**Kick-off: benchtop centrifuge for two PCR plates**

PCR labs lose sample because droplets cling to the film and well walls before and after cycling. They want a small centrifuge beside the cycler that spins two sealed plates at once. We plan on 3,000 a year.

**Plates**
- 96 or 384 wells, ANSI/SLAS footprint 127.76 x 85.48 mm, up to 20.7 mm high, plus caps of 2.5 mm. A full plate weighs up to 50 g, and a pair may differ by 1 g.
- At least 400 x g at every well tip. Full speed within 45 s, standstill within 30 s.
- Gloved fingers need 10 mm of plate to hold.

**Machine**
- Closed, at most 300 mm wide, 370 deep and 180 high, without the power plug.
- At most 5 kg without plates, and it must not walk on the bench.
- It runs from our 24 V, 1.5 A adaptor, with a 5.5 x 2.5 mm barrel plug.
- Speed and time are set at the front.

**Lid and safety**
- IEC 61010-2-020 applies, including containment of a broken rotor.
- The lid stays locked while the rotor turns and when power fails, and withstands a 50 N tug at its front edge. Staff can open it without power, using a common tool.
- Once released, it rises by itself to at least 80 degrees. Shutting it takes at most 10 N.
- The user can see whether the rotor is turning.
- A few millilitres spilt inside must not reach the electronics. Surfaces are wiped with 70% ethanol.

**Cost**
Parts and assembly should stay under 250 euros.

**Means**
We are an ordinary instrument maker with our own assembly, electronics and test benches. Regular suppliers cover castings, extrusions, machining, sheet metal, plastics, springs, printed goods, rubber, circuit boards and surface treatment.

The designer's answer:

**What the plates demand**

1. **Top speed 2,500 rpm, well tips 67 mm from the axis.** That gives 0.0673 x 261.8² / 9.81 = 470 x g at the middle column and more toward the ends. A full plate presses outward with at most 0.05 x 68,500 x 0.067 = 230 N. A 1 g mismatch makes a rotating force of about 4 N.

2. **Plates stand on their long edge, film toward the shaft.**
   - *Swinging buckets* carry the plates flat at rest. With the inner edge 12 mm from the axis, to clear the nut and a bucket wall, the outer corner lies at √(100² + 66.4²) = 120 mm. The fixed rotor sweeps 102 mm. The machine would grow from 266 to 302 mm wide, over the limit, and gain pivots.
   - *Plates on their short edge* stand 42 mm taller. The height would go from 159 to 201 mm, also over.

3. **The motor sits between the plates.** Below the rotor, a 45 mm motor would push the height past 180 mm. Instead the bowl's floor rises into a dome over the motor, and the pockets pass on either side. The shaft drives the rotor directly, without a belt.

**A rotor that carries plates and comes off for cleaning**

4. **Rotor moulded in PA6-GF30.** The cost limit decides against milling two deep pockets from aluminium. The outer and end walls are 4.5 mm thick, the inner wall and floor 2.5 mm. Seven ribs back each outer wall. I estimate about 29 MPa in the pocket corners at full speed, still to be tested.

5. **Pocket sizes come from the plate.** The floor is 129.6 mm long, which leaves 1.8 mm of play. It is 23.7 mm wide, which leaves 3.0 mm for caps. Separate collars guide the plate in. They end at z = 107 and the plate at 119.5, so 12.5 mm stands free for the fingers.

6. **Aluminium hub on a cone.** The cone leans 20 degrees to the axis, so it centres the rotor and still lets go. An M5 nut at 2.5 N m pulls with 2.5 / (0.2 x 0.005) = 2,500 N. At a friction of 0.1 the cone then grips with 0.1 x 2,500 x 3.45 / (0.342 + 0.094) = 2.0 N m. I allow 0.3 N m for hard braking. The hub stands 0.5 mm above the rotor, so the nut never squeezes plastic.

**Keeping it still on the bench**

7. **A 4 mm steel base is chassis and ballast.** About 67,000 mm² x 4 x 0.00785 g = 2.1 kg, nearly half of the 4.7 kg that the machine weighs. One laser-cut plate costs less than a frame plus weights.

8. **Six low, hard rubber mounts under the motor.** They should keep the critical speed above the running range. I estimate 3,600 rpm with full plates, to be tested.

**A lid that locks without power**

9. **A sprung hook holds, and a solenoid releases.** A lock that needs current to hold would open in a power cut. The hook reaches 3 mm past the near face of the lid's steel striker. A pull of 3.2 mm turns the hook 8 degrees and clears the striker by 1.4 mm. The solenoid takes 24 W, so it is pulsed only at standstill and never adds to the motor's current.

10. **Two switches in series enable the drive.** The striker presses one. The hook presses the other, only when fully home. A sprung ejector pushes up a lid that was not caught.

11. **A 5 mm hex key opens it from the front.** The key turns a cam by 70 degrees against the hook's folded tail, and a spring turns the cam back. The base stands only 15 mm above the bench, so a socket facing down could be reached only by tipping the machine up or drawing it over the bench's edge. That invites a fall, perhaps with the rotor still coasting. The cam's neck therefore reaches 11.5 mm below the base, and the key's long leg slides under the front edge into a cross hole. That edge is at most 70 mm from the cam and the leg about 80 mm long, so the short leg stays outside as a handle. The hole is out of sight, points 40 degrees to the right of the front and leaves the key's corners 0.2 mm of play, so finding it by feel is still to be tested.

12. **Two torsion springs on the hinge pin lift the lid** until it meets the housing's flat back at 88 degrees. They are only slightly stronger than the lid's weight, because every extra newton must be pushed back when shutting it.

13. **A clear window over the rotor** is bonded under a surround let into the lid.

**Where spilt liquid goes**

14. **Guard the openings in bowl and deck.** A 3 mm kerb rings the shaft's hole, with the hub's flange above it. Liquid that enters the striker's slot falls into a cup and drains through the base. The control board is notched round that cup. Liquid that enters the opening for the springs' legs at the hinge would fall toward the power switch and socket. A tray beneath it catches the liquid, and its pipe drains through the base between the two, 11 mm clear of the nearer one.

**If the rotor breaks**

15. **A 1.5 mm stainless ring lines the bowl.** At full speed the rotor with full plates holds about ½ x 0.0023 kg m² x 68,500 = 79 J. Stretched by 1%, the bowl's 2.5 mm of ABS would take up at most 123,000 mm³ x 0.01 x 40 N/mm² = 49 J. The ring takes up 74,000 x 0.01 x 200 = 148 J and weighs 0.58 kg. A fragment strikes in one place, though, so only a burst test can prove it. The ring ends at the bowl's rim, at z = 97 in front and 98 at the hinge. There the rotor's top plate and collars face only mouldings. Below, the ring starts at z = 35, over the bowl's rounded corner, so the pocket floors at 31.5 to 34 face only ABS all round.

**Making it at 3,000 a year**

- *Injection moulding:* housing, lid, surround, hinge cover, drip cup and hinge tray in ABS; window and keeper in polycarbonate; rotor and collars in PA6-GF30; release cam in acetal, with a side core for its cross hole. The housing has 2.5 mm walls and 1 degree of draft, with slides for the hinge holes and the openings in panel and back.
- *Laser-cut sheet:* base, motor plate and lock frame in zinc-plated mild steel; striker, hook and guard ring in stainless. Lock frame and hook are also bent, and the ring is rolled to the bowl's taper and welded. No press tools are needed.
- *Turning:* hub, rotor nut, hinge pin, hook pivot and ejector.
- *Wire:* lid, lock, ejector and return springs.
- *Film:* the panel film is embossed and trimmed; the display filter and deck labels are die-cut.
- *Circuit boards:* control board and display board in FR4, etched, placed and soldered.
- *Bought:* brushless motor with the special shaft end, mounts, feet, solenoid, microswitches, power switch, socket, display, key switches and fasteners.

**Order of assembly**

1. Set six inserts in the housing and bond the guard ring into its bowl. Fit the display board, filter and film.
2. Build the lock with ejector, solenoid, switches and drip cup. Screw it under the deck and cover its screws with the labels.
3. Fit the lid springs and bond the hinge tray beneath them. Fit the power switch and socket.
4. Build the base with feet, mounts, motor plate, motor and control board. Plug in the harnesses and screw it to the housing.
5. Screw hub and collars to the rotor, lower it onto the cone and tighten the nut.
6. Bond window, surround and hinge cover into the lid. Trap the striker with the keeper.
7. Pin the lid on while open, and clip the pin.

**Check against the brief**

| Target | Verdict |
|---|---|
| Plates and caps fit | Met: 1.8 mm of play lengthwise, 3.0 mm for caps |
| 400 x g | Met: 470 at the lowest tip |
| 45 s up, 30 s down | To be tested. The motor gives 26 W / 419 rad/s = 0.062 N m |
| 10 mm to hold | Met: 12.5 mm |
| 300 x 370 x 180 mm | Met: 266 x 333 x 159 mm |
| 5 kg | Met so far: 4.1 kg and 0.6 kg of guard ring make 4.7 kg, which leaves 0.3 kg for the steel that containment still needs |
| Does not walk | To be tested: 4 N from the plates' mismatch and up to 2 x 0.05 x 68,500 x 0.0009 = 6 N from their end play, before any resonance, against 46 N of weight |
| 24 V, 1.5 A | To be tested during run-up; the machine's rating of 24 W is 1.0 A. The socket takes the 5.5 x 2.5 mm plug |
| Speed and time set at the front | Provided: eight keys and a four-digit display; to be tested |
| Locked while turning and without power; opens by tool | Lock and key provided, interlock to be tested; the key reaches the cam with the machine on its feet, but finding its hole is to be tested, see point 11. Nothing stops the key from opening the lid over a coasting rotor, so a warning to wait for standstill must go on the machine and into the manual |
| 50 N tug | To be tested. It puts 53 N on the striker, whose offset can double the load on the keeper: 106 x 22 / 4 over 17.9 mm³ is 33 MPa, about half of yield |
| Rises to 80 degrees | Opens to 88. The lift has only 0.25 to 0.5 N to spare before hinge friction, so to be tested; if the lid sticks, and in any case once steel backs it, it needs stronger springs |
| Shuts with 10 N | About 5 N estimated, to be tested |
| Rotor visible | To be tested: the opening is only about 20 x 21 mm, and the bowl is unlit. If the turning nut beneath can't be made out, the opening must grow or the bowl be lit |
| Spills, ethanol | To be tested; the striker's slot and the opening at the hinge each drain through the base |
| IEC 61010-2-020 | Not met: a steel ring lines the bowl, but the lid is a plain moulding, the rotor's top stands above the ring at front and hinge, its pocket floors lie below the ring, and containment is not proven. Before release, steel must also cover the rotor's top and pocket floors and back the lid, and a burst test must prove ring and lid |
| 250 euros | Not costed: quotes and assembly times must be added up before release. The moulded rotor and laser-cut steel serve it |

**Trade-offs I accept**

- The rotor is balanced as a moulding, not with hub and collars.
- Unskirted plates need an adapter, and removing the rotor needs a spanner.
- The lid's rim has no gasket, so it does not hold back aerosols.
- Some screws lie under the panel film and deck labels, which a repair must renew.

design.py (build123d, millimetres) builds the pieces and their assembly, and ends with product, the parts list, where each made piece names the folder of its shop programs. Its other words: bodies: what moves as one, the first standing still; joins: how the copies of a body hold; joints: a tree, each at 0 in the pose drawn; after: joints that move first; holds_by: the pair that keeps a setting, or hand, or load; stops: copies that meet at the end of a range; loops: pins that close a linkage; followers: pushed along until they touch; springs: their two ends; order: each copy with the way it comes from, and how far; show: about six seconds of the product at work; comes_out: pulls right out; along: threaded on before the wire is fixed; pushed: stays until it is moved on; yearly: how many are made in a year; spec: the ratings, loads, sizes and flows of such a product; harnesses: wires and cables with their ends, holds and runs, cut to length. Part 1 of 2:

FILE: design.py
"""Benchtop centrifuge for two PCR plates. The rotor's axis is z, the panel faces -y."""
from functools import cache
from math import acos, asin, cos, degrees, radians, sin, tan

from build123d import *


# Outer form of housing and lid: its ribs on the right side, front to back.
# foot x, y; waist x, y, z; rise of the shoulder; reach of the crown as a share of the waist
RIBS = [
    (0, -186, 0, -137, 93, 23, 0.42), (32, -184, 30, -136, 93, 23, 0.41),
    (63, -175, 58, -131.5, 93, 22, 0.39), (85, -155, 79, -113, 93, 21, 0.41),
    (103.5, -117, 96, -83, 94, 19, 0.45), (119, -73, 110.5, -52, 98, 17, 0.47),
    (129, -28, 120.5, -19, 103, 16, 0.47), (131.5, 13, 124, 15, 107, 16, 0.48),
    (127.5, 50, 123, 49, 110, 18, 0.52), (120.5, 83, 117, 82, 111, 23, 0.59),
    (105, 115, 102, 113, 111, 30, 0.69), (78, 138, 76, 135, 111, 36, 0.8),
    (41, 145.5, 40, 142, 111, 39, 0.86), (0, 147, 0, 143, 111, 40, 0.88)]
UNDERSIDE, CROWN, CROWN_SLOPE, BELLY = 15, 156.5, 3.5, 3
WALL, DRAFT = 2.5, 1

# Housing
SEAM = [(-110, 91), (-84, 92.5), (-52, 98), (-19, 104.5), (15, 109), (49, 111.5), (82, 112.5)]  # y, z
SEAM_GAP, STEP_INSET = 0.8, 3.5
FLARE, FLARE_LINE = 1.2, [(10, UNDERSIDE), (105, 72), (160, 72), (160, UNDERSIDE)]
DECK_Z, DECK_SLOPE, DECK_TOP = 110.5, 7, 117.5
BOWL_R, BOWL_FLOOR = 111, 26.5
DOME = [(37.3, BOWL_FLOOR), (35.2, 36), (28, 87), (0, 87)]  # over the motor
DOME_HOLE, DOME_LIP = 22, 3
GUARD_T, GUARD_Z = 1.5, 35  # steel ring that lines the bowl, from just above its rounded corner
LEGS = [(92 * cos(radians(a)), 92 * sin(radians(a))) for a in range(30, 360, 60)]
DECK = Location((0, 0, DECK_Z), (DECK_SLOPE, 0, 0))
LABEL_T = 0.2

# Panel: x across, y up the slope, z out of the recess's floor
PANEL = Location((0, -158.5, 53), (60, 0, 0))
FILM_W, FILM_H, FILM_R, FILM_T, EMBOSS = 95, 69, 4, 0.26, 0.6
KEY, KEY_R, KEY_PITCH, KEY_ROWS = 10, 2, 14.6, (0, -15)
KEYS = [((k - 1.5) * KEY_PITCH, y) for y in KEY_ROWS for k in range(4)]
LAMPS = [(-19.5, 18.5), (-19.5, 12.5), (19.5, 18.5), (17, 5)]
DIGITS_Y, FILTER_W, FILTER_H, FILTER_R = 15.5, 62.5, 13.5, 2.2
FILTER_T, FILTER_LAP = 0.3, 2.5  # the film laps the filter all round
DISPLAY_Y = DIGITS_Y + 0.6
PANEL_POSTS = [(x, y) for x in (-39, 39) for y in (-20, 22)]
PCB_T, PANEL_POST = 1.6, 4  # the buttons end 0.1 under the film's keys
DISPLAY_OUTLINE = [(-44.5, -25.5), (44.5, -25.5), (44.5, 27.5), (-44.5, 27.5)]
DISPLAY_BACK = PANEL * Pos(0, 0, -WALL - PANEL_POST - PCB_T)
DISPLAY_FACE = DISPLAY_BACK * Pos(0, 0, PCB_T)

# Hinge and lid
HINGE_Y, HINGE_Z, OPENING, STOP_REACH = 126, 106, 88, 14
PIN_D, PIN_HOLE, PIN_HALF, CLIP_X, CLIP_D, CLIP_GROOVE = 5, 5.2, 65.5, 62.3, 4, 0.8
KNUCKLE_HALF, KNUCKLE_R, NOTCH_HALF, NOTCH_Z, CHEEK_X = 19, 8.5, 44.3, 98, 62
BLOCK_HALF, BLOCK_Y, BLOCK_Z, LUG_T, LUG_R = 44, 118.5, HINGE_Z + STOP_REACH, 4.2, 6.5
COIL_R, COIL_WIRE, COIL_TURNS, COIL_PITCH, COIL_LEGS = 3.75, 1.3, 10, 1.35, (12, 19)
COIL_X, LEG_Y, COIL_RUN = (-14.8, 1), HINGE_Y + COIL_R, COIL_TURNS * COIL_PITCH
TRAY_HALF, TRAY_Y, TRAY_TOP, TRAY_FLOOR, TRAY_DRAIN = 18.5, (114, 136.5), NOTCH_Z - WALL, 87.5, (0, 131)  # under the springs' legs
REAR = Location((0, HINGE_Y, HINGE_Z), (-OPENING, 0, 0)) * Pos(0, 0, STOP_REACH)  # flat back, the lid's stop
SOCKET, ROCKER = REAR * Pos(-26, 58), REAR * Pos(26, 58)
LID_WALL, INLAY, INLAY_GAP, LAND_X = 3.5, 1.5, 0.3, 30
SURROUND = [(17, -39), (33, 6), (18, 36), (-18, 36), (-33, 6), (-17, -39)]
SIGHT = [(9, -11.5), (10, 9.5), (-10, 9.5), (-9, -11.5)]
PANE = [(13, -16), (14, 14), (-14, 14), (-13, -16)]
COVER = [(54, 96), (62, 160), (-62, 160), (-54, 96)]
BRACE_Y, BRACE_TOP = 135, 132
LID_BOSSES = [(69, -97, 100.5), (98, 85, 128)]
KEEPER_Z, KEEPER_T = 99.5, 3.5
KEEPER_SCREWS = [(-30, -109), (-11, -115), (11, -115), (30, -109)]

# Lock: x and z of the hook's plane
LOCK_Y, HOOK_T, HOOK_SWING, FRAME_T = -122, 1.5, 8, 3
STRIKER_W, STRIKER_T, STRIKER_TIP = 12, 2, 77
EYE_Z, EYE_W, EYE_H, LATCH_PLAY, NOSE_X = 81, 6, 7.5, 0.7, -2
PIVOT, LINK, STOP_PIN = (0, 50), (7, 72), (14, 43.5)
TAIL_X, TAIL_R, TAIL_H, TAIL_SPAN = 8.3, 2.25, 8, (-21, -14)  # the hook's folded tail, from its pivot
SOLENOID_AXIS, PLUNGER_EYE, SPRING_SHUT, SPRING_D, SPRING_WIRE = 7.9, 27, 6, 6.7, 0.4
STROKE = LINK[0] / cos(radians(HOOK_SWING)) - LINK[0] + (LINK[1] - PIVOT[1]) * tan(radians(HOOK_SWING))
SOLENOID_X = LINK[0] + STROKE + PLUNGER_EYE
FRAME_Y, FRAME_TOP = LOCK_Y - SOLENOID_AXIS, 87
TAB_X, TAB_Y, TAB_W, TAB_END = 42, -113, 12, -108.5
SOLENOID_HOLES = [(SOLENOID_X + dx, LINK[1]) for dx in (-7.5, 7.5)]
PIVOT_D, PIVOT_PLAY, PIVOT_BODY, PIVOT_COLLAR, PIVOT_GROOVE, PIVOT_L, PIVOT_SCREWS = 5, 0.1, 16, 7.05, 8.8, 11, (-5, 5)

# Two switches in series enable the drive: the striker presses one, and the hook the other when it is fully home
SWITCH_T, SWITCH_PITCH, LEVER_AT, LEVER_FREE = 6.4, 9.5, (-8.6, 7.6, 3.2), 12.5
LID_SWITCH_AT, LID_SPACER, LID_LEVER = (-17.5, 68.9), 8, (29, 0.7)  # lever: length, and slope when pressed
LOCK_SWITCH_AT, LOCK_SPACER, LOCK_LEVER = (29.5, 50.6), 5, (16, 3)
LID_SWITCH_HOLES, LOCK_SWITCH_HOLES = [[(x + side * SWITCH_PITCH / 2, z) for side in (-1, 1)] for x, z in (LID_SWITCH_AT, LOCK_SWITCH_AT)]

# Sprung ejector under the striker, guided in the hook's pivot
EJECTOR_D, EJECTOR_L, EJECTOR_HEAD, EJECTOR_GROOVE, EJECTOR_LIFT = 3, 43.5, (5, 1.5), (2.3, 0.7), 6.5
EJECTOR_AXIS, EJECTOR_HOLE, EJECTOR_SEAT, EJECTOR_COIL, EJECTOR_WIRE = 3.5, 3.15, (5, 6.2), 4.4, 0.45  # seat: diameter, height over the pivot
EJECTOR_CLIP = STRIKER_TIP - PIVOT[1] + PIVOT_BODY / 2 + EJECTOR_LIFT
EJECTOR_SPRING = STRIKER_TIP - EJECTOR_HEAD[1] - PIVOT[1] - EJECTOR_SEAT[1] + 0.2  # it centres itself in the seat's cone

# Drip cup under the lock, which drains through the base and carries the release cam
CUP_W, CUP_T, CUP_Z, CUP_TOP, CUP_PAD, CUP_BACK = 59, 1.5, 19.5, 38, 2, -113
CUP_FRONT, CUP_FLOOR, CUP_SCREWS = FRAME_Y - FRAME_T - CUP_PAD - CUP_T, CUP_Z + CUP_T, [(-22, 33), (22, 33)]
DRAIN_AT, DRAIN_D, DRAIN_Z = (-12, -124.5), 6, 14
CAM_AT, CAM_D, CAM_Z, CAM_SEAT, CAM_TOP, CAM_DISC = (10, -124.5), 9, 16, 24.5, 27, 15.6
CAM_END, TOOL_Z, TOOL_D, TOOL_ANGLE = 3.5, 8.5, 6, -50  # under the base, the cam's neck takes a 5 mm key from the front
CAM_TURN, ECCENTRIC, ECCENTRIC_D, ECCENTRIC_H, WING, WING_R = 70, 2.5, 5, 5, 40, 11
POST_D, POST_R, PEG_D, PEG_R, PEG_ANGLE = 3.6, 10, 2.4, 9.7, 45
POST_ANGLE = (CAM_TURN + WING) / 2 + degrees(asin(POST_D / 2 / POST_R))
RETURN_R, RETURN_WIRE, RETURN_PITCH, RETURN_LEG, RETURN_SEAT = 7, 0.6, 0.7, 7.5, 0.9  # its legs bear on the cam's peg and on the front post
RETURN_START = PEG_ANGLE + degrees(acos((RETURN_R + (RETURN_WIRE + PEG_D) / 2) / PEG_R))
RETURN_END = -POST_ANGLE - degrees(acos((RETURN_R + (RETURN_WIRE + POST_D) / 2) / POST_R))
RETURN_TURNS = 3 + (RETURN_END - RETURN_START) / 360
FRAME_FOOT = CAM_TOP + 0.3  # this edge keeps the cam down
FRAME_OUTLINE = [(-48, 72), (-27, 58), (-27, FRAME_FOOT), (27, FRAME_FOOT), (27, 44), (40, 44), (52, 62), (52, 80), (-48, 80)]

# Chassis and drive
BASE_T, BOARD_POST = 4, 8
BASE_TOP, BOARD_Z = UNDERSIDE + BASE_T, UNDERSIDE + BOARD_POST
FEET = [(-56, -130), (56, -130), (-82, 96), (82, 96)]
BOARD_SIDE = [(70, -158), (70, -107), (31, -107), (31, -136), (29, -138)]  # notched round the drip cup
BOARD_POSTS = [(x, y) for x in (-65.5, 65.5) for y in (-153.5, -111.5)]
POWER_PLUG, MOTOR_PLUG, LOCK_PLUG, LID_PLUG = (60, -123), (-54, -116), (53, -135), (-65, -126)  # pin 1 of each
PANEL_PLUG, DISPLAY_PLUG = (-65, -141), (-34, 4)
VENTS = [(x, -165) for x in range(-36, 37, 12)]
MOUNT_R, MOUNT_H, MOUNT_HOLE, PLATE_T = 26, 8, 4.5, 2.5  # low, hard mounts keep the critical speed above the top speed
MOUNTS = [(MOUNT_R * cos(radians(a)), MOUNT_R * sin(radians(a))) for a in range(0, 360, 60)]
MOTOR_D, MOTOR_L, MOTOR_Z = 42, 45, BASE_TOP + MOUNT_H + PLATE_T
MOTOR_SCREWS = [(x, y) for x in (-10, 10) for y in (-10, 10)]

# Power switch, z out of the panel: a sprung plunger in the rocker's stem tips the contact blade over the middle terminal
ROCKER_Z, ROCKER_TILT, CASE_FLOOR = 1, 10, -11
TERMINAL_T, TERMINAL_W, TERMINAL_PITCH, TERMINAL_END = 0.8, 4.8, 7, -20
STEM_D, STEM_L, STEM_BORE, TIP_R = 3.8, 7.5, 2.6, 1.25
TOGGLE_COIL, TOGGLE_WIRE, TOGGLE_SPRING = 2.4, 0.35, 5.5
BLADE_Z, BLADE_T, BLADE_WAIST, CRADLE_HALF, CRADLE_H, CONTACT_X, CONTACT_R = -9.8, 0.5, 3, 2.5, 4.8, 4.5, 0.8
CRADLE_FLOOR, CONTACT = TERMINAL_T / 2 + BLADE_T, Pos(CONTACT_X, 0, CRADLE_H - BLADE_T / 2)
TIP_REACH = ((ROCKER_Z - BLADE_Z) * cos(radians(ROCKER_TILT)) - CRADLE_FLOOR - TIP_R) / cos(radians(2 * ROCKER_TILT))
STEM = Location((0, 0, ROCKER_Z), (0, -ROCKER_TILT, 0))
BLADE_OFF, BLADE_ON = [Location((0, 0, BLADE_Z), (0, side * ROCKER_TILT, 0)) for side in (1, -1)]

# Rotor: x along the plates
ROTOR = Rot(0, 0, 54)
ROTOR_TOP, ROTOR_T, ROTOR_L, ROTOR_W, ROTOR_R = 100, 3, 160, 150, 102
POCKET_Z, POCKET_R, BACK_WALL, RIM_T = 34, (1, 5.2), 4.5, 7.5  # corner radius at floor and mouth, clear of a plate's skirt
RIM_HALF, GROOVE_W, GROOVE_H = 64, 2.4, 5
MOUTH, SEAT = (69, 41, 68), (64.8, 43.7, 67.4)  # half length, inner and outer radius; takes an ANSI/SLAS plate on edge
COLLAR_H, COLLAR_T, EAR_X, EAR_Y, PEG_Y = 7, 2, 31, 33.5, 71.5
PEGS = (-50, -10, 10, 50)
HUB_Z, HUB_D, HUB_BORE, FLANGE_D, FLANGE_T = 85, 14, 6, 32, 5
CONE, CONE_L, HUB_TOP = 20, 2.5, ROTOR_TOP + 0.5  # the nut draws the hub onto a self-releasing cone; running, anticlockwise, tightens it
HUB_SCREWS = [(x, y) for x in (-8, 8) for y in (-8, 8)]
NUT_D, NUT_H, NUT_FLATS, NUT_FOOT, NUT_PITCH, SHAFT_TOP = 15, 7, 13, 3.5, 0.8, 113
PLATE_L, PLATE_W, PLATE_H, WELL_PITCH = 127.76, 85.48, 20.7, 9  # ANSI/SLAS 1 and 4

LOW = (Align.CENTER, Align.CENTER, Align.MIN)
HIGH = (Align.CENTER, Align.CENTER, Align.MAX)
FLIP = Rot(180, 0, 0)


def both(points):
    """A right half, and its mirror image after it."""
    return [*points, *[(-p[0], *p[1:]) for p in points[::-1] if p[0]]]


@cache
def form(inset):
    """The solid from which housing and lid are cut, inset from their outer face."""
    ribs, top = [], Plane(Location((0, 0, CROWN), (CROWN_SLOPE, 0, 0)))
    for side, rows in ((1, RIBS), (-1, RIBS[-2:0:-1])):
        for fx, fy, x, y, z, rise, reach in rows:
            foot, waist = Vector(side * fx, fy, UNDERSIDE), Vector(side * x, y, z)
            lean = Vector(side * (fx - x), fy - y)
            belly = (foot + waist) / 2 + lean * min(BELLY / lean.length, 0.2)
            shoulder = waist + (waist - belly) * (rise / (z - belly.Z))
            crown = [top.from_local_coords((side * x * k, y * k)) for k in (reach, 0.04)]
            ribs.append(Wire([Edge.make_bezier(foot, belly, waist), Edge.make_bezier(waist, shoulder, *crown)]))
    rings, count = [], len(ribs)
    for step in range(19):
        spots, points = [rib @ (step / 18) for rib in ribs], []
        for k, rib in enumerate(ribs):
            out = (spots[(k + 1) % count] - spots[k - 1]).cross(rib % (step / 18)).normalized()
            if step == 0:
                out = Vector(out.X, out.Y) / (1 - out.Z ** 2)
            points.append(spots[k] - out * inset)
        nose = (points[1] - points[-1]) / 2
        rings.append(Wire([Edge.make_spline([*points, points[0]], [nose, nose], parameters=list(range(count + 1)), scale=False)]))
    return Solid.make_loft(rings)


def turned(*profile):
    with BuildPart() as body:
        with BuildSketch(Plane.XZ):
            Polygon(*profile, align=None)
        revolve(axis=Axis.Z)
    return body.part


def across(profile):
    """A side view, run through the whole width."""
    with BuildPart() as body:
        with BuildSketch(Plane.YZ):
            Polygon(*profile, align=None)
        extrude(amount=180, both=True)
    return body.part


def frustum(one, other):
    """The solid between two level rectangles, each x0, x1, y0, y1, z."""
    with BuildPart() as body:
        for view, k, mode in ((Plane.XZ, 0, Mode.ADD), (Plane.YZ, 2, Mode.INTERSECT)):
            with BuildSketch(view):
                Polygon((one[k], one[4]), (one[k + 1], one[4]), (other[k + 1], other[4]), (other[k], other[4]), align=None)
            extrude(amount=250, both=True, mode=mode)
    return body.part


def block(x0, x1, y0, y1, z0, z1, taper=DRAFT):
    """A drafted block that narrows from z0 toward z1."""
    (x0, x1), less = sorted((x0, x1)), abs(z1 - z0) * tan(radians(taper))
    return frustum((x0, x1, y0, y1, z0), (x0 + less, x1 - less, y0 + less, y1 - less, z1))


def under_seam(drop):
    line = [(y, z - drop) for y, z in SEAM]
    with BuildPart() as body:
        with BuildSketch(Plane.YZ):
            with BuildLine():
                Spline(line, tangents=[(1, 0), (1, 0)])
                Polyline(line[-1], (220, line[-1][1]), (220, 0), (-220, 0), (-220, line[0][1]), line[0])
            make_face()
        extrude(amount=180, both=True)
    return body.part


def bowl(grow):
    with BuildPart() as body:
        with BuildSketch(Plane.XZ) as side:
            slope, floor = tan(radians(DRAFT)), BOWL_FLOOR - grow
            dome = [(max(r - grow, 0), z - grow) for r, z in DOME]
            Polygon(*dome, (0, 130), (BOWL_R + grow + slope * (130 - DECK_Z), 130), (BOWL_R + grow - slope * (DECK_Z - floor), floor), align=None)
            fillet(side.vertices().group_by(Axis.Y)[0].sort_by(Axis.X)[-1], 8 + grow)
            fillet(side.vertices().sort_by_distance(dome[2])[0], 5 - grow)
            fillet(side.vertices().sort_by_distance(dome[0])[0], 1.5 + grow)
        revolve(axis=Axis.Z)
    return body.part


def clip_rooms(w):
    """Room for the hinge pin's clips"""
    return [block(side * (CHEEK_X - w), side * 130, HINGE_Y - 7 - w, 160, HINGE_Z - 6 - w, 130, -DRAFT) for side in (-1, 1)]


def under_deck(w=0.0, floor=80):
    """All between floor and the deck, w under the deck's face."""
    knee = (DECK_TOP - DECK_Z) / tan(radians(DECK_SLOPE))
    front = DECK_Z - 150 * tan(radians(DECK_SLOPE))
    return across([(-150, floor), (150, floor), (150, DECK_TOP - w), (knee, DECK_TOP - w), (-150, front - w)])


def housing_body(w):
    """The housing as a solid, w inside its outer faces."""
    with BuildPart() as body:
        add(form(w) & under_seam(w))
        add(form(STEP_INSET + w) & under_deck(w))
        if not w:
            add(form(-FLARE) & across(FLARE_LINE))
        with Locations(REAR * Pos(0, 0, -w)):
            Box(300, 300, 30, align=LOW, mode=Mode.SUBTRACT)
        add(block(-NOTCH_HALF - w, NOTCH_HALF + w, 90, 160, NOTCH_Z - w, 130, -DRAFT), mode=Mode.SUBTRACT)
        knuckle = block(w - KNUCKLE_HALF, KNUCKLE_HALF - w, BOWL_R - 3 + w, HINGE_Y + KNUCKLE_R - w, NOTCH_Z, HINGE_Z + KNUCKLE_R - w)
        add(knuckle.fillet(8 - w, knuckle.edges().filter_by(Axis.X).group_by(Axis.Z)[-1]))
        if w:  # the springs' legs bear on the rear edge of this opening
            add(block(w - KNUCKLE_HALF, KNUCKLE_HALF - w, BOWL_R - 3 + w, LEG_Y + COIL_WIRE / 2, NOTCH_Z, NOTCH_Z - 4, -DRAFT))
        add(bowl(w), mode=Mode.SUBTRACT)
        with BuildSketch(Plane(PANEL).offset(-w)):
            with Locations((0, 2 * w)):
                RectangleRounded(FILM_W + 1 + 2 * w, FILM_H + 1 + 6 * w, FILM_R + 0.5 + w)
        extrude(amount=15, taper=-15, mode=Mode.SUBTRACT)
    return body.part


def striker_slot():
    """The funnel in the deck that centres the striker on the hook."""
    front, back = LOCK_Y - STRIKER_W / 2 - 2, LOCK_Y + STRIKER_W / 2 + 0.8
    return frustum((-1.2, 1.2, front, back, FRAME_TOP + 3), (-2.8, 2.8, front - 0.4, back + 0.4, FRAME_TOP + 10.5))


def make_housing(drilled=True):
    with BuildPart() as housing:
        add(housing_body(0))
        add(housing_body(WALL) - clip_rooms(WALL), mode=Mode.SUBTRACT)
        add(clip_rooms(0), mode=Mode.SUBTRACT)
        with Locations([(x, y, BASE_TOP) for x, y in LEGS]):  # legs for the inserts
            Cone(4, 4.1, BOWL_FLOOR - BASE_TOP - 1, align=LOW)
            Cylinder(2, 5.5, align=LOW, mode=Mode.SUBTRACT)
        with Locations([(x, TAB_Y, FRAME_TOP) for x in (-TAB_X, TAB_X)]):  # wells for the lock's screws
            Cone(5, 5.15, 8, align=LOW)
            add(turned((0, 0), (1.7, 0), (1.7, WALL), (3.2, WALL), (3.4, 14), (0, 14)), mode=Mode.SUBTRACT)
        add(block(-3.5, 3.5, LOCK_Y - 9.2, LOCK_Y + 9.5, FRAME_TOP + 7.3, FRAME_TOP + 3))  # drip lip under the slot
        add(striker_slot(), mode=Mode.SUBTRACT)
        with Locations((0, 0, DOME[-1][1])):  # kerb under the hub's flange
            Cone(DOME_HOLE / 2 + 2, DOME_HOLE / 2 + 1.7, DOME_LIP, align=LOW)
            Cone(DOME_HOLE / 2 + 0.2, DOME_HOLE / 2, 2 * DOME_LIP, mode=Mode.SUBTRACT)
        add(block(WALL - KNUCKLE_HALF, KNUCKLE_HALF - WALL, HINGE_Y + 1.5, 150, NOTCH_Z, 120, -DRAFT), mode=Mode.SUBTRACT)
        with Locations((0, HINGE_Y, HINGE_Z)):
            Cylinder(PIN_HOLE / 2, 2 * PIN_HALF, rotation=(0, 90, 0), mode=Mode.SUBTRACT)
        with BuildSketch(Plane(PANEL)):  # openings under the film
            with Locations([(x, y - 0.7) for x, y in KEYS]):
                Circle(3.2)
            with Locations(LAMPS[-1]):
                Circle(1.8)
            with Locations((0, DIGITS_Y - 0.3)):
                RectangleRounded(FILTER_W - 3, FILTER_H - 1.7, 1)
        extrude(amount=4, dir=(0, 1, 0), mode=Mode.SUBTRACT)
        with BuildSketch(Plane(PANEL * Pos(0, DIGITS_Y, -FILTER_T))):  # rebate for the filter
            add(filter_outline(0.1))
        extrude(amount=FILTER_T, taper=-35, mode=Mode.SUBTRACT)
        if drilled:
            with Locations([PANEL * Pos(p) for p in PANEL_POSTS]):
                CounterSinkHole(1.7, 3.36, 4, 90)
        with BuildSketch(Plane(SOCKET)):
            Circle(6.15)
            Rectangle(13, 11.3, mode=Mode.INTERSECT)
        with BuildSketch(Plane(ROCKER)):
            Rectangle(19.4, 13)
        extrude(amount=4, dir=(0, -1, 0), mode=Mode.SUBTRACT)
    return housing.part


def make_guard_ring():
    """Rolled to the bowl's taper and bonded in; its upper edge follows the bowl's rim."""
    low, high = [BOWL_R + (z - DECK_Z) * tan(radians(DRAFT)) for z in (GUARD_Z, 130)]
    with BuildPart() as guard:
        add(turned((low - GUARD_T, GUARD_Z), (low, GUARD_Z), (high, 130), (high - GUARD_T, 130)))
        add(under_deck(floor=0), mode=Mode.INTERSECT)
        add(block(-NOTCH_HALF, NOTCH_HALF, 90, 160, NOTCH_Z, 130, -DRAFT), mode=Mode.SUBTRACT)
    return guard.part


def prism(corners, radius, less=0.0, floor=BLOCK_Z + WALL):
    """The outline of something let into the lid, seen from above."""
    with BuildPart() as body:
        with BuildSketch(Plane.XY.offset(floor + less)) as plan:
            Polygon(*corners, align=None)
            fillet(plan.vertices(), radius)
            if less:
                offset(amount=-less)
        extrude(amount=80)
    return body.part


def under_lid():
    """What is cut from the form to leave the lid's rim."""
    with BuildPart() as body:
        add(under_seam(-SEAM_GAP))
        with Locations([(x, -135, SEAM[0][1]) for x in (-LAND_X, LAND_X)]):  # two lands, on which it shuts
            Box(5, 20, 3, align=LOW, mode=Mode.SUBTRACT)
        add(across([(HINGE_Y - 6, HINGE_Z), (HINGE_Y + 84, HINGE_Z), (HINGE_Y + 84, HINGE_Z + 90)]))  # clears the back when open
        add(block(-BLOCK_HALF, BLOCK_HALF, BLOCK_Y, 230, BLOCK_Z, 200, -DRAFT), mode=Mode.SUBTRACT)
    return body.part


def striker_head(play=0.0):
    """Side view of the striker's head, which lies on the keeper."""
    seat = KEEPER_Z + KEEPER_T
    return [(LOCK_Y + 12.5 + play, seat), (LOCK_Y + 12.5 + play, seat + 6 + play), (LOCK_Y + 7.5, seat + 6 + play), (LOCK_Y - play, seat)]


def make_lid():
    seat = KEEPER_Z + KEEPER_T
    with BuildPart() as room:
        with BuildSketch(Plane.XY.offset(80)):  # the crown is thicker than the rim
            with BuildLine():
                Spline([(0.92 * x, 0.92 * y) for x, y in both([r[2:4] for r in RIBS])], periodic=True)
            make_face()
        crown = extrude(amount=100, mode=Mode.PRIVATE)
        add(form(WALL))
        add(crown - form(LID_WALL), mode=Mode.SUBTRACT)
        add(prism(COVER, 5, -2, BLOCK_Z + 2 * WALL) - form(LID_WALL + INLAY), mode=Mode.SUBTRACT)  # full wall under the cover
        add(prism(PANE, 4) - form(LID_WALL + INLAY), mode=Mode.SUBTRACT)  # frame on which the window lies
        add(block(-BLOCK_HALF, BLOCK_HALF, BLOCK_Y, 230, BLOCK_Z, 200, -DRAFT), mode=Mode.SUBTRACT)
        for x, y, z in both(LID_BOSSES):
            with Locations((x, y, z)):
                add(turned((1.9, 0), (3.5, 0), (3.9, 22), (0, 22), (0, 6), (1.8, 6)), mode=Mode.SUBTRACT)
            add(block(x * 1.03, x * 1.2, y - 0.7, y + 0.7, z + 1, z + 20, -0.5), mode=Mode.SUBTRACT)
        with Locations([(x, y, seat) for x, y in KEEPER_SCREWS]):
            Cone(2.5, 2.8, 16, align=LOW, mode=Mode.SUBTRACT)
        with BuildSketch(Plane.XY.offset(seat + 3)):  # rib from boss to boss
            line = [(-38, -109), *KEEPER_SCREWS, (38, -109)]
            Polygon(*[(x, y - 0.7) for x, y in line], *[(x, y + 0.7) for x, y in line[::-1]], align=None)
        extrude(amount=14, taper=-0.5, mode=Mode.SUBTRACT)
        add(block(-2.8, 2.8, LOCK_Y - 5.5, LOCK_Y + 14.3, seat, seat + 16, -DRAFT), mode=Mode.SUBTRACT)  # striker's socket
    with BuildPart() as lid:
        add(form(0))
        add(under_lid(), mode=Mode.SUBTRACT)
        add(room.part, mode=Mode.SUBTRACT)
        for outline in (SURROUND, COVER):
            add(prism(outline, 5) - form(INLAY), mode=Mode.SUBTRACT)
        add(prism(PANE, 4, INLAY) - form(LID_WALL), mode=Mode.SUBTRACT)
        add(prism(SIGHT, 0.8, -INLAY_GAP), mode=Mode.SUBTRACT)
        hollow = block(WALL - BLOCK_HALF, BLOCK_HALF - WALL, BLOCK_Y + WALL, 160, BLOCK_Z + WALL, 170, -DRAFT)
        brace = block(-BLOCK_HALF, BLOCK_HALF, BRACE_Y, 170, BLOCK_Z, BRACE_TOP)  # beam and ribs behind the stop
        add(hollow - brace, mode=Mode.SUBTRACT)
        for x in (-27, -9, 9, 27):
            add(block(x - 0.9, x + 0.9, BLOCK_Y + 1.5, BRACE_Y + 1, BLOCK_Z + 2, BRACE_TOP))
        for side in (-1, 1):
            lug = block(side * BLOCK_HALF, side * (BLOCK_HALF - LUG_T), HINGE_Y - LUG_R, HINGE_Y + LUG_R, BLOCK_Z, HINGE_Z - LUG_R, 0.6)
            add(lug.fillet(LUG_R - 0.5, lug.edges().filter_by(Axis.X).group_by(Axis.Z)[0]))
        with Locations((0, HINGE_Y, HINGE_Z)):
            Cylinder(PIN_HOLE / 2, 2 * PIN_HALF, rotation=(0, 90, 0), mode=Mode.SUBTRACT)
        with Locations([(x + COIL_RUN, LEG_Y + COIL_WIRE / 2 - 1.5, BLOCK_Z) for x in COIL_X]):
            Cylinder(1.5, WALL, align=LOW, mode=Mode.SUBTRACT)  # for the springs' legs
        with Locations([(x, y, seat) for x, y in KEEPER_SCREWS]):
            Cylinder(0.85, 7.7, align=LOW, mode=Mode.SUBTRACT)
        with BuildSketch(Plane.YZ):
            Polygon(*striker_head(0.1), align=None)
        extrude(amount=STRIKER_T / 2 + 0.15, both=True, mode=Mode.SUBTRACT)
    return lid.part


def make_surround():
    with BuildPart() as surround:
        add(prism(SURROUND, 5, INLAY_GAP))
        add(form(0), mode=Mode.INTERSECT)
        add(form(INLAY), mode=Mode.SUBTRACT)
        add(prism(SIGHT, 0.8), mode=Mode.SUBTRACT)
    return surround.part


def make_window():
    with BuildPart() as window:
        add(prism(PANE, 4, INLAY + 0.15))
        add(form(INLAY), mode=Mode.INTERSECT)
        add(form(LID_WALL), mode=Mode.SUBTRACT)
    return window.part


def make_hinge_cover():
    with BuildPart() as cover:
        add(prism(COVER, 5, 2 * INLAY_GAP))
        add(form(0), mode=Mode.INTERSECT)
        add(form(INLAY), mode=Mode.SUBTRACT)
    return cover.part


def make_keeper():
    """The clear plate that traps the striker in the lid."""
    with BuildPart() as keeper:
        with BuildSketch(Plane.XY.offset(KEEPER_T)) as plan:
            with BuildLine():
                ThreePointArc((-41, -117), (0, -122.5), (41, -117))
                ThreePointArc((-41, -101), (0, -107), (41, -101))
                for x in (-41, 41):
                    Line((x, -117), (x, -101))
            make_face()
            fillet(plan.vertices(), 3)
            with Locations((0, LOCK_Y)):
                Rectangle(STRIKER_T + 0.3, STRIKER_W + 0.5, mode=Mode.SUBTRACT)
        extrude(amount=KEEPER_T, dir=(0, 0, -1), taper=DRAFT)
        with Locations([Pos(p) * FLIP for p in KEEPER_SCREWS]):
            CounterBoreHole(1.2, 2.3, 1)
    return keeper.part


def make_striker():
    """Flat: x is the product's y, y its z."""
    head, front, back = striker_head(), LOCK_Y - STRIKER_W / 2, LOCK_Y + STRIKER_W / 2
    with BuildPart() as striker:
        with BuildSketch() as flat:
            Polygon(*head, (front, head[0][1] - STRIKER_W / 2), (front, STRIKER_TIP), (back, STRIKER_TIP), (back, head[0][1]), align=None)
            fillet(flat.vertices().group_by(Axis.Y)[0], 0.5)
            with Locations((LOCK_Y, EYE_Z + EYE_H / 2)):
                RectangleRounded(EYE_W, EYE_H, 0.5, mode=Mode.SUBTRACT)
        extrude(amount=STRIKER_T)
    return striker.part


def hook_flat(end):
    """About its pivot: nose above, switch arm to the right, the plunger's counterweight below, and the tail running out to end."""
    catch, arm, (low, high) = EYE_Z - PIVOT[1] + LATCH_PLAY, STOP_PIN[1] - PIVOT[1] - 1.5, TAIL_SPAN
    with BuildSketch() as flat:
        Polygon((-21, -27.5), (0, -27.5), (0, low), (end, low), (end, high), (2.5, high), (2.5, arm - 4), (25, arm - 4), (25, arm), (10, arm), (10, catch - 3),
                (6, catch + 7), (2.8, catch + 7), (NOSE_X, catch + 0.6), (NOSE_X, catch), (2.5, catch), (2.5, 12), (-7, 5), (-7, -6), (-21, -11), align=None)
        fillet([v for v in flat.vertices() if min(abs(v.X - end), abs(v.X - NOSE_X)) > 0.01], 0.7)
        with Locations((LINK[0], LINK[1] - PIVOT[1] + 0.5)):
            SlotOverall(4, 2.3, rotation=90, mode=Mode.SUBTRACT)
    return flat.sketch


def make_hook():
    bend = TAIL_X - HOOK_T - TAIL_R
    with BuildPart() as hook:
        extrude(hook_flat(bend), HOOK_T)
        root = hook.faces().sort_by_distance((bend, sum(TAIL_SPAN) / 2, HOOK_T / 2))[0]
        revolve(root, Axis((bend, 0, HOOK_T + TAIL_R), (0, -1, 0)), 90)
        extrude(hook.faces().sort_by(Axis.Z)[-1], TAIL_H - HOOK_T - TAIL_R, dir=(0, 0, 1))
        Hole(PIVOT_D / 2)
    return hook.part


def make_lock_frame():
    bend = FRAME_TOP - 2 * FRAME_T
    with BuildPart() as frame:
        with BuildSketch(Plane.XZ.offset(-FRAME_Y)):
            add(frame_flat(bend))
            with Locations(STOP_PIN, *CUP_SCREWS):
                Circle(1.5, mode=Mode.SUBTRACT)
            with Locations(LID_SWITCH_HOLES + LOCK_SWITCH_HOLES):
                Circle(1, mode=Mode.SUBTRACT)
        extrude(amount=FRAME_T)
        revolve(frame.faces().group_by(Axis.Z)[-1], Axis((0, FRAME_Y + FRAME_T, bend), (-1, 0, 0)), 90)
        extrude(frame.faces().filter_by(Axis.Y).group_by(Axis.Y)[-1], TAB_END - FRAME_Y - FRAME_T, dir=(0, 1, 0))
        with Locations([(x, TAB_Y, FRAME_TOP) for x in (-TAB_X, TAB_X)]):
            Hole(1.5, FRAME_T)
    return frame.part


def frame_flat(top):
    """The lock frame's plate, with its two tabs running up to top."""
    with BuildSketch() as flat:
        Polygon(*FRAME_OUTLINE, align=None)
        fillet(flat.vertices().filter_by_position(Axis.Y, 0, LINK[1]), 2)
        with Locations([(x, top) for x in (-TAB_X, TAB_X)]):
            Rectangle(TAB_W, top - FRAME_OUTLINE[-1][1], align=(Align.CENTER, Align.MAX))
        with Locations([(x, PIVOT[1]) for x in PIVOT_SCREWS] + SOLENOID_HOLES):
            Circle(1.6, mode=Mode.SUBTRACT)
    return flat.sketch


def make_hook_pivot():
    r, groove = (PIVOT_D - PIVOT_PLAY) / 2, PIVOT_GROOVE + CLIP_GROOVE
    with BuildPart() as pivot:
        add(turned((0, 0), (PIVOT_BODY / 2, 0), (PIVOT_BODY / 2, PIVOT_COLLAR), (r, PIVOT_COLLAR), (r, PIVOT_GROOVE), (CLIP_D / 2, PIVOT_GROOVE),
                   (CLIP_D / 2, groove), (r, groove), (r, PIVOT_L - 0.3), (r - 0.3, PIVOT_L), (0, PIVOT_L)))
        with Locations([(x, 0) for x in PIVOT_SCREWS]):
            Hole(1.5)
        with Locations(Location((0, -EJECTOR_SEAT[1], EJECTOR_AXIS), (90, 0, 0))):
            CounterSinkHole(EJECTOR_HOLE / 2, EJECTOR_SEAT[0] / 2, PIVOT_BODY, 118)
    return pivot.part


def make_ejector():
    r, (head, high), (root, wide) = EJECTOR_D / 2, EJECTOR_HEAD, EJECTOR_GROOVE
    return turned((0, -EJECTOR_L), (r - 0.3, -EJECTOR_L), (r, 0.3 - EJECTOR_L), (r, -EJECTOR_CLIP - wide), (root / 2, -EJECTOR_CLIP - wide),
                  (root / 2, -EJECTOR_CLIP), (r, -EJECTOR_CLIP), (r, -high), (head / 2, -high), (head / 2, 0), (0, 0))


def make_ejector_spring():
    return ring(EJECTOR_COIL, EJECTOR_COIL - 2 * EJECTOR_WIRE, EJECTOR_SPRING)


def cup_body(w):
    """The drip cup as a solid, w inside its outer faces."""
    with BuildPart() as body:
        with BuildSketch(Plane((0, (CUP_FRONT + CUP_BACK) / 2, CUP_TOP))):
            RectangleRounded(CUP_W - 2 * w, CUP_BACK - CUP_FRONT - 2 * w, 3 - w)
        extrude(amount=CUP_Z + w - CUP_TOP, taper=DRAFT)
    return body.part


def make_drip_cup():
    with BuildPart() as cup:
        add(cup_body(0))
        add(cup_body(CUP_T), mode=Mode.SUBTRACT)
        with Locations((*CAM_AT, CUP_FLOOR)):
            Cone(5.9, 5.8, CAM_SEAT - CUP_FLOOR, align=LOW)
            Cylinder(RETURN_R + RETURN_WIRE / 2, RETURN_SEAT, align=LOW)
            with PolarLocations(POST_R, 2, -POST_ANGLE, 4 * POST_ANGLE):  # the cam's stops
                Cone(POST_D / 2 + 0.03, POST_D / 2 - 0.03, CAM_TOP - CUP_FLOOR, align=LOW)
        for at, r, low, high in ((CAM_AT, CAM_D / 2 + 0.15, CAM_Z, CAM_SEAT), (DRAIN_AT, DRAIN_D / 2, DRAIN_Z, CUP_FLOOR)):
            with Locations((*at, low)):
                Cone(r + 1.2, r + 1.35, CUP_Z - low, align=LOW)
                Cone(r - 0.08, r, high - low, align=LOW, mode=Mode.SUBTRACT)
        for x, z in CUP_SCREWS:  # pads, so that the cup also catches what runs down the frame's front
            add(block(x - 3, x + 3, CUP_FRONT + 1, FRAME_Y - FRAME_T + 0.07, CUP_FLOOR, CUP_TOP, 0.5))
            with Locations(front_at(x, z, FRAME_Y)):
                Cylinder(1.6, 10, align=LOW, mode=Mode.SUBTRACT)
    return cup.part


def make_hinge_tray():
    """Bonded under the opening for the lid springs' legs; its pipe drains through the base, between power switch and socket."""
    (front, back), w = TRAY_Y, CUP_T
    with BuildPart() as tray:
        add(block(-TRAY_HALF, TRAY_HALF, front, back, TRAY_TOP, TRAY_FLOOR - w))
        add(block(-TRAY_HALF - 3.5, TRAY_HALF + 3.5, front, back + 0.8, TRAY_TOP, TRAY_TOP - w))  # flange for the bond
        add(block(w - TRAY_HALF, TRAY_HALF - w, front + w, back - w, TRAY_TOP, TRAY_FLOOR), mode=Mode.SUBTRACT)
        with Locations((*TRAY_DRAIN, DRAIN_Z)):
            Cone(3.7, 4.2, TRAY_FLOOR - w - DRAIN_Z, align=LOW)
            Cone(2.5, 3, TRAY_FLOOR - DRAIN_Z, align=LOW, mode=Mode.SUBTRACT)
    return tray.part


def make_release_cam():
    """A 5 mm key through the neck turns the eccentric against the hook's tail; the wing stops it 55 degrees short of dead centre."""
    with BuildPart() as cam:
        with BuildSketch():
            Polygon((0, 0), *[Vector(2 * WING_R, 0).rotate(Axis.Z, (CAM_TURN + side * WING) / 2) for side in (-1, 1)], align=None)
            Circle(WING_R, mode=Mode.INTERSECT)
            Circle(CAM_DISC / 2)
        extrude(amount=CAM_TOP - CAM_SEAT)
        Cone(CAM_D / 2 - 0.2, CAM_D / 2, CAM_SEAT - CAM_END, align=HIGH)
        with PolarLocations(PEG_R, 1, PEG_ANGLE):
            Cylinder(PEG_D / 2, CAM_SEAT - CUP_FLOOR - 0.2, align=HIGH)
        with Locations((0, 0, CAM_TOP - CAM_SEAT)), PolarLocations(ECCENTRIC, 1, CAM_TURN / 2 - 90):
            Cone(ECCENTRIC_D / 2 + 0.05, ECCENTRIC_D / 2, ECCENTRIC_H, align=LOW)
        with Locations((0, 0, TOOL_Z - CAM_SEAT)), PolarLocations(0, 1, TOOL_ANGLE):
            Cylinder(TOOL_D / 2, 2 * CAM_D, rotation=(0, 90, 0), mode=Mode.SUBTRACT)
    return cam.part


def make_lock_spring():
    return ring(SPRING_D, SPRING_D - 2 * SPRING_WIRE, SPRING_SHUT + STROKE)


def make_hinge_pin():
    r, groove = PIN_D / 2, CLIP_X + CLIP_GROOVE
    end = [(r, CLIP_X), (CLIP_D / 2, CLIP_X), (CLIP_D / 2, groove), (r, groove), (r, PIN_HALF - 0.5), (r - 0.5, PIN_HALF), (0, PIN_HALF)]
    return turned(*end, *[(x, -z) for x, z in end[::-1]])


def torsion_spring(radius, wire, pitch, turns, legs):
    with BuildPart() as spring:
        with BuildLine() as path:
            coil = Helix(pitch, turns * pitch, radius)
            leg = Line(coil @ 0 - (0, legs[0]), coil @ 0)
            Line(coil @ 1, coil @ 1 + Vector(0, legs[1]).rotate(Axis.Z, 360 * turns))
        with BuildSketch(Plane(leg @ 0, z_dir=leg % 0)):
            Circle(wire / 2)
        sweep(path=path.wire(), is_frenet=True)
    return spring.part


def make_lid_spring():
    return torsion_spring(COIL_R, COIL_WIRE, COIL_PITCH, COIL_TURNS, COIL_LEGS)


def make_return_spring():
    return torsion_spring(RETURN_R, RETURN_WIRE, RETURN_PITCH, RETURN_TURNS, (RETURN_LEG, RETURN_LEG))


def base_flat():
    """The base as the laser leaves it."""
    edge = [(0.966 * x, 0.956 * y) for x, y, *_ in RIBS[:-1]]
    with BuildSketch() as flat:
        with BuildLine():
            for k in range(0, len(edge) - 1, 2):
                ThreePointArc(edge[k:k + 3])
            mirror(about=Plane.YZ)
            Line(edge[-1], (-edge[-1][0], edge[-1][1]))
        make_face()
        with Locations(LEGS):
            Circle(2, mode=Mode.SUBTRACT)
        with Locations(MOUNTS):
            Circle(MOUNT_HOLE / 2, mode=Mode.SUBTRACT)
        with Locations(MOTOR_SCREWS):  # for the driver
            Circle(3.5, mode=Mode.SUBTRACT)
        with Locations(CAM_AT, DRAIN_AT):
            Circle(7.5, mode=Mode.SUBTRACT)
        with Locations(TRAY_DRAIN):
            Circle(5, mode=Mode.SUBTRACT)
        with Locations(VENTS):
            SlotOverall(14, 5, rotation=90, mode=Mode.SUBTRACT)
    return flat.sketch


def make_base():
    with BuildPart() as base:
        extrude(base_flat(), BASE_T, dir=(0, 0, 1))
        with Locations(FEET):
            Hole(2)
        with Locations(BOARD_POSTS):
            Hole(2.1)
    return base.part


def make_motor_plate():
    with BuildPart() as plate:
        with BuildSketch():
            Polygon(*MOUNTS, align=None)
            offset(amount=5.5)
            with Locations(MOUNTS):
                Circle(MOUNT_HOLE / 2, mode=Mode.SUBTRACT)
            with Locations(MOTOR_SCREWS):
                Circle(1.7, mode=Mode.SUBTRACT)
            Circle(8.1, mode=Mode.SUBTRACT)
        extrude(amount=PLATE_T)
    return plate.part


def pocket(grow, back=0.0):
    """The room for a plate; grown by the walls, its outside. The back's thickness runs on round both ends."""
    thick = max(grow, back)
    with BuildPart() as body:
        for (half, inner, outer), z, corner in zip((SEAT, MOUTH), (POCKET_Z - grow, ROTOR_TOP), POCKET_R):
            with BuildSketch(Plane((0, inner - grow, z))):
                RectangleRounded(2 * (half + thick), outer - inner + grow + thick, corner + thick, align=(Align.CENTER, Align.MIN))
        loft(ruled=True)
    return body.part


def rotor_plan():
    with BuildSketch() as plan:
        Rectangle(ROTOR_L, ROTOR_W)
        Circle(ROTOR_R, mode=Mode.INTERSECT)
        fillet(plan.vertices(), 12)
    return plan.sketch


def rim_groove():
    """Cores the pocket's rim and takes the collar's pegs; the collar covers it."""
    return block(2 - RIM_HALF, RIM_HALF - 2, PEG_Y - GROOVE_W / 2, PEG_Y + GROOVE_W / 2, ROTOR_TOP, ROTOR_TOP - GROOVE_H)


def make_rotor():
    under, low, root = ROTOR_TOP - ROTOR_T, POCKET_Z - WALL, MOUTH[2] + 0.5
    with BuildPart() as side:
        add(pocket(WALL, BACK_WALL))
        add(block(-RIM_HALF, RIM_HALF, root, ROTOR_W / 2, under, ROTOR_TOP - RIM_T))  # channel that stiffens the mouth
        for x in range(-60, 61, 20):  # ribs that carry the outer wall
            add(frustum((x - 0.6, x + 0.6, root, SEAT[2] + BACK_WALL + 2, low), (x - 1.25, x + 1.25, root, ROTOR_W / 2 - 0.3, under)))
        add(block(58.3, 61.7, -SEAT[1], SEAT[1], under, low, 0.55))  # web that ties the pockets together
        with Locations([(x, EAR_Y, under) for x in (-EAR_X, EAR_X)]):
            Cone(3, 3.1, 6, align=HIGH)
    with BuildPart() as rotor:
        extrude(Pos(0, 0, under) * rotor_plan(), ROTOR_T)
        with PolarLocations(0, 2):
            add(side.part)
            add(pocket(0), mode=Mode.SUBTRACT)
            with Locations([(x, EAR_Y, ROTOR_TOP) for x in (-EAR_X, EAR_X)]):
                Hole(1.15, 10)
            add(rim_groove(), mode=Mode.SUBTRACT)
        with Locations((0, 0, ROTOR_TOP)):
            Hole(HUB_D / 2 + 0.05, ROTOR_T)
            with Locations(HUB_SCREWS):
                CounterSinkHole(1.7, 3.36, ROTOR_T, 90)
    return rotor.part


def make_collar():
    half, inner, outer = MOUTH
    middle, wide = (inner + outer) / 2, outer - inner
    with BuildPart() as collar:
        with BuildSketch():  # flange
            with Locations((0, ROTOR_W / 2)):
                RectangleRounded(2 * half + 2, wide + 14, 4, align=(Align.CENTER, Align.MAX))
            with Locations([(x, EAR_Y) for x in (-EAR_X, EAR_X)]):
                Circle(5.5)
            with Locations([(x, EAR_Y) for x in (-EAR_X, EAR_X)]):
                Circle(1.6, mode=Mode.SUBTRACT)
        extrude(amount=COLLAR_T)
        with BuildSketch(Plane((0, middle, 0))):
            Rectangle(2 * half + 2 * COLLAR_T, wide + 2 * COLLAR_T + 0.2)
        with BuildSketch(Plane((0, middle, COLLAR_H))):
            Rectangle(2 * half + 2 * COLLAR_T + 0.4, wide + 2 * COLLAR_T)
        loft(ruled=True)
        with BuildSketch(Plane((0, middle, COLLAR_H))):  # rounded tips
            with BuildLine():
                a, b = half + COLLAR_T + 0.2, wide / 2 + COLLAR_T
                ThreePointArc((a, -b), (ROTOR_L / 2, 0), (a, b))
                Polyline((a, b), (half, b), (half, -b), (a, -b))
            make_face()
            mirror(about=Plane.YZ)
        extrude(amount=COLLAR_T, dir=(0, 0, -1))
        for x in (-45, -15, 15, 45):  # gussets
            with BuildSketch(Plane.YZ.offset(x)):
                Polygon((inner - 6.5, COLLAR_T), (outer + 6.5, COLLAR_T), (outer + 1.5, COLLAR_H), (inner - 1.5, COLLAR_H), align=None)
        extrude(amount=0.7, both=True)
        for z, lead, corner in ((0, 0, POCKET_R[1]), (COLLAR_H - 1.2, 0.2, 1), (COLLAR_H, 1.4, 1)):  # mouth with lead-in
            with BuildSketch(Plane((0, middle, z))):
                RectangleRounded(2 * half + lead, wide + lead, corner)
        loft(ruled=True, mode=Mode.SUBTRACT)
        with Locations([(x, PEG_Y) for x in PEGS]):
            Cylinder(1, 2.8, align=HIGH)
    return collar.part


def make_hub():
    top, seat, r = HUB_TOP - HUB_Z, ROTOR_TOP - ROTOR_T - HUB_Z, HUB_D / 2
    with BuildPart() as hub:
        add(turned((HUB_BORE / 2, CONE_L), (HUB_BORE / 2 + CONE_L * tan(radians(CONE)), 0), (r, 0), (r, seat - FLANGE_T),
                   (FLANGE_D / 2, seat - FLANGE_T), (FLANGE_D / 2, seat), (r, seat), (r, top), (HUB_BORE / 2, top)))
        with Locations(HUB_SCREWS):
            Hole(1.5)
    return hub.part


def make_rotor_nut():
    with BuildPart() as nut:
        Cylinder(NUT_D / 2, NUT_H, align=LOW)
        chamfer(nut.edges().group_by(Axis.Z)[-1], 0.5)
        with Locations([(0, side * (NUT_FLATS / 2 + 2), NUT_FOOT) for side in (-1, 1)]):
            Box(NUT_D, 4, NUT_H, align=LOW, mode=Mode.SUBTRACT)
        Hole(2.5)
        with Locations((0, 0, NUT_H / 2)):
            Cylinder(1.5, NUT_D, rotation=(0, 90, 0), mode=Mode.SUBTRACT)
    return nut.part


def key_pads(z):
    """The eight embossed keys, standing on z."""
    with BuildPart() as pads:
        with BuildSketch(Plane.XY.offset(z)):
            with Locations(KEYS):
                RectangleRounded(KEY + 2 * EMBOSS, KEY + 2 * EMBOSS, KEY_R + EMBOSS)
        extrude(amount=EMBOSS, taper=45)
    return pads.part


def make_panel_film():
    with BuildPart() as film:
        with BuildSketch():
            RectangleRounded(FILM_W, FILM_H, FILM_R)
            with Locations((0, DIGITS_Y)):
                RectangleRounded(FILTER_W, FILTER_H, FILTER_R, mode=Mode.SUBTRACT)
        extrude(amount=FILM_T)
        add(key_pads(FILM_T))
        add(key_pads(0), mode=Mode.SUBTRACT)
    return film.part


def filter_outline(play=0.0):
    lap = FILTER_LAP + play
    with BuildSketch() as outline:
        RectangleRounded(FILTER_W + 2 * lap, FILTER_H + 2 * lap, FILTER_R + lap)
    return outline.sketch


def make_display_filter():
    with BuildPart() as pane:
        extrude(filter_outline(), FILTER_T)
    return pane.part


def make_deck_label():
    with BuildPart() as label:
        with BuildSketch() as flat:
            with BuildLine():
                ThreePointArc((3, -128), (27, -126), (50, -121))
                Polyline((50, -121), (50, -90), (3, -90), (3, -128))
            make_face()
            Circle(BOWL_R + 1.5, mode=Mode.SUBTRACT)
            fillet(flat.vertices(), 1)
        extrude(amount=LABEL_T, dir=(0, 0, 1))
    return label.part


def make_control_board():
    with BuildPart() as board:
        with BuildSketch():
            Polygon(*both(BOARD_SIDE), align=None)
            with Locations(BOARD_POSTS):
                Circle(1.6, mode=Mode.SUBTRACT)
        extrude(amount=PCB_T)
    return board.part


def make_display_board():
    with BuildPart() as board:
        with BuildSketch():
            Polygon(*DISPLAY_OUTLINE, align=None)
            with Locations(PANEL_POSTS):
                Circle(2.1, mode=Mode.SUBTRACT)
        extrude(amount=PCB_T)
    return board.part


# Bought parts

def ring(outside, bore, high):
    return turned((bore / 2, 0), (outside / 2, 0), (outside / 2, high), (bore / 2, high))

def make_pan_screw(d, length, head, high, point=0.0):
    with BuildPart() as screw:
        tip = [(0.3, -length), (d / 2, point - length)] if point else [(d / 2, -length)]
        add(turned((0, -length), *tip, (d / 2, 0), (head / 2, 0), (head / 2, 0.45 * high), (0.3 * head, high), (0, high)))
        with Locations([Location((0, 0, high), (0, 0, a)) for a in (0, 90)]):
            Box(0.5 * head, 0.12 * head, high, mode=Mode.SUBTRACT)
    return screw.part


def make_sunk_screw():
    with BuildPart() as screw:
        add(turned((0, -8), (1.5, -8), (1.5, -1.86), (3.36, 0), (0, 0)))
        with BuildSketch():
            RegularPolygon(1, 6, major_radius=False)
        extrude(amount=-1.3, mode=Mode.SUBTRACT)
    return screw.part


def make_set_screw():
    with BuildPart() as screw:
        add(turned((0, 0), (0.75, 0), (0.75, 0.75), (1.5, 0.75), (1.5, 5), (0, 5)))
        with BuildSketch(Plane.XY.offset(5)):
            RegularPolygon(0.75, 6, major_radius=False)
        extrude(amount=-1.8, mode=Mode.SUBTRACT)
    return screw.part


def make_clip(groove, outside, thick):
    with BuildPart() as clip:
        add(ring(outside, groove, thick))
        with Locations((outside / 2, 0)):
            Box(outside, 0.82 * groove, 2, mode=Mode.SUBTRACT)
    return clip.part


def make_panel_post():
    return turned((1.5, 0), (2.15, 0), (2.15, PCB_T), (3, PCB_T), (3, PCB_T + PANEL_POST), (1.5, PCB_T + PANEL_POST))


def make_foot():
    with BuildPart() as foot:
        add(turned((4.5, -UNDERSIDE), (8.5, -UNDERSIDE), (10, 0), (2.15, 0), (2.15, -3.2), (5.3, -3.2), (5.3, -4.2), (4.5, -4.2)))
        fillet(foot.edges().group_by(Axis.Z)[0].filter_by(GeomType.CIRCLE).sort_by(SortBy.RADIUS)[-1], 1.5)
    return foot.part


def make_mount():
    """A stud plate and the rubber of a motor mount."""
    return turned((0, -10), (2, -10), (2, 0), (7.2, 0), (7.2, 1.5), (0, 1.5)), Pos(0, 0, 1.5) * ring(15, 0, MOUNT_H - 3)


def make_nut(d, flats, high, collar=0.0):
    with BuildPart() as nut:
        with BuildSketch():
            RegularPolygon(flats / 2, 6, major_radius=False)
        extrude(amount=high)
        Cylinder(0.46 * flats, high + collar, align=LOW)
        Hole(d / 2)
    return nut.part


def make_spring_pin(d, length):
    with BuildPart() as pin:
        add(ring(d, 0.6 * d, -length))
        chamfer(pin.edges().filter_by(GeomType.CIRCLE).group_by(SortBy.RADIUS)[-1], 0.08 * d)
        with Locations((0, -d / 2)):
            Box(0.12 * d, d, length, align=HIGH, mode=Mode.SUBTRACT)
    return pin.part


def make_motor():
    with BuildPart() as motor:
        r = MOTOR_D / 2
        add(turned((0, -2), (8, -2), (8, 0), (r, 0), (r, MOTOR_L - 2), (r - 2, MOTOR_L), (4.05, MOTOR_L), (4.05, 4), (0, 4)))
        with Locations(MOTOR_SCREWS):
            Hole(1.5, 5)
    return motor.part


def make_motor_shaft():
    cone, thread, top = HUB_Z + CONE_L - MOTOR_Z, ROTOR_TOP - 2 - MOTOR_Z, SHAFT_TOP - MOTOR_Z
    r, slope = HUB_BORE / 2 - 0.015, tan(radians(CONE))
    return turned((0, 4), (4, 4), *[(x, cone - (x - HUB_BORE / 2) / slope) for x in (4, r)], (r, thread - 0.5), (2.5, thread), (2.5, top - 0.5), (2, top), (0, top))
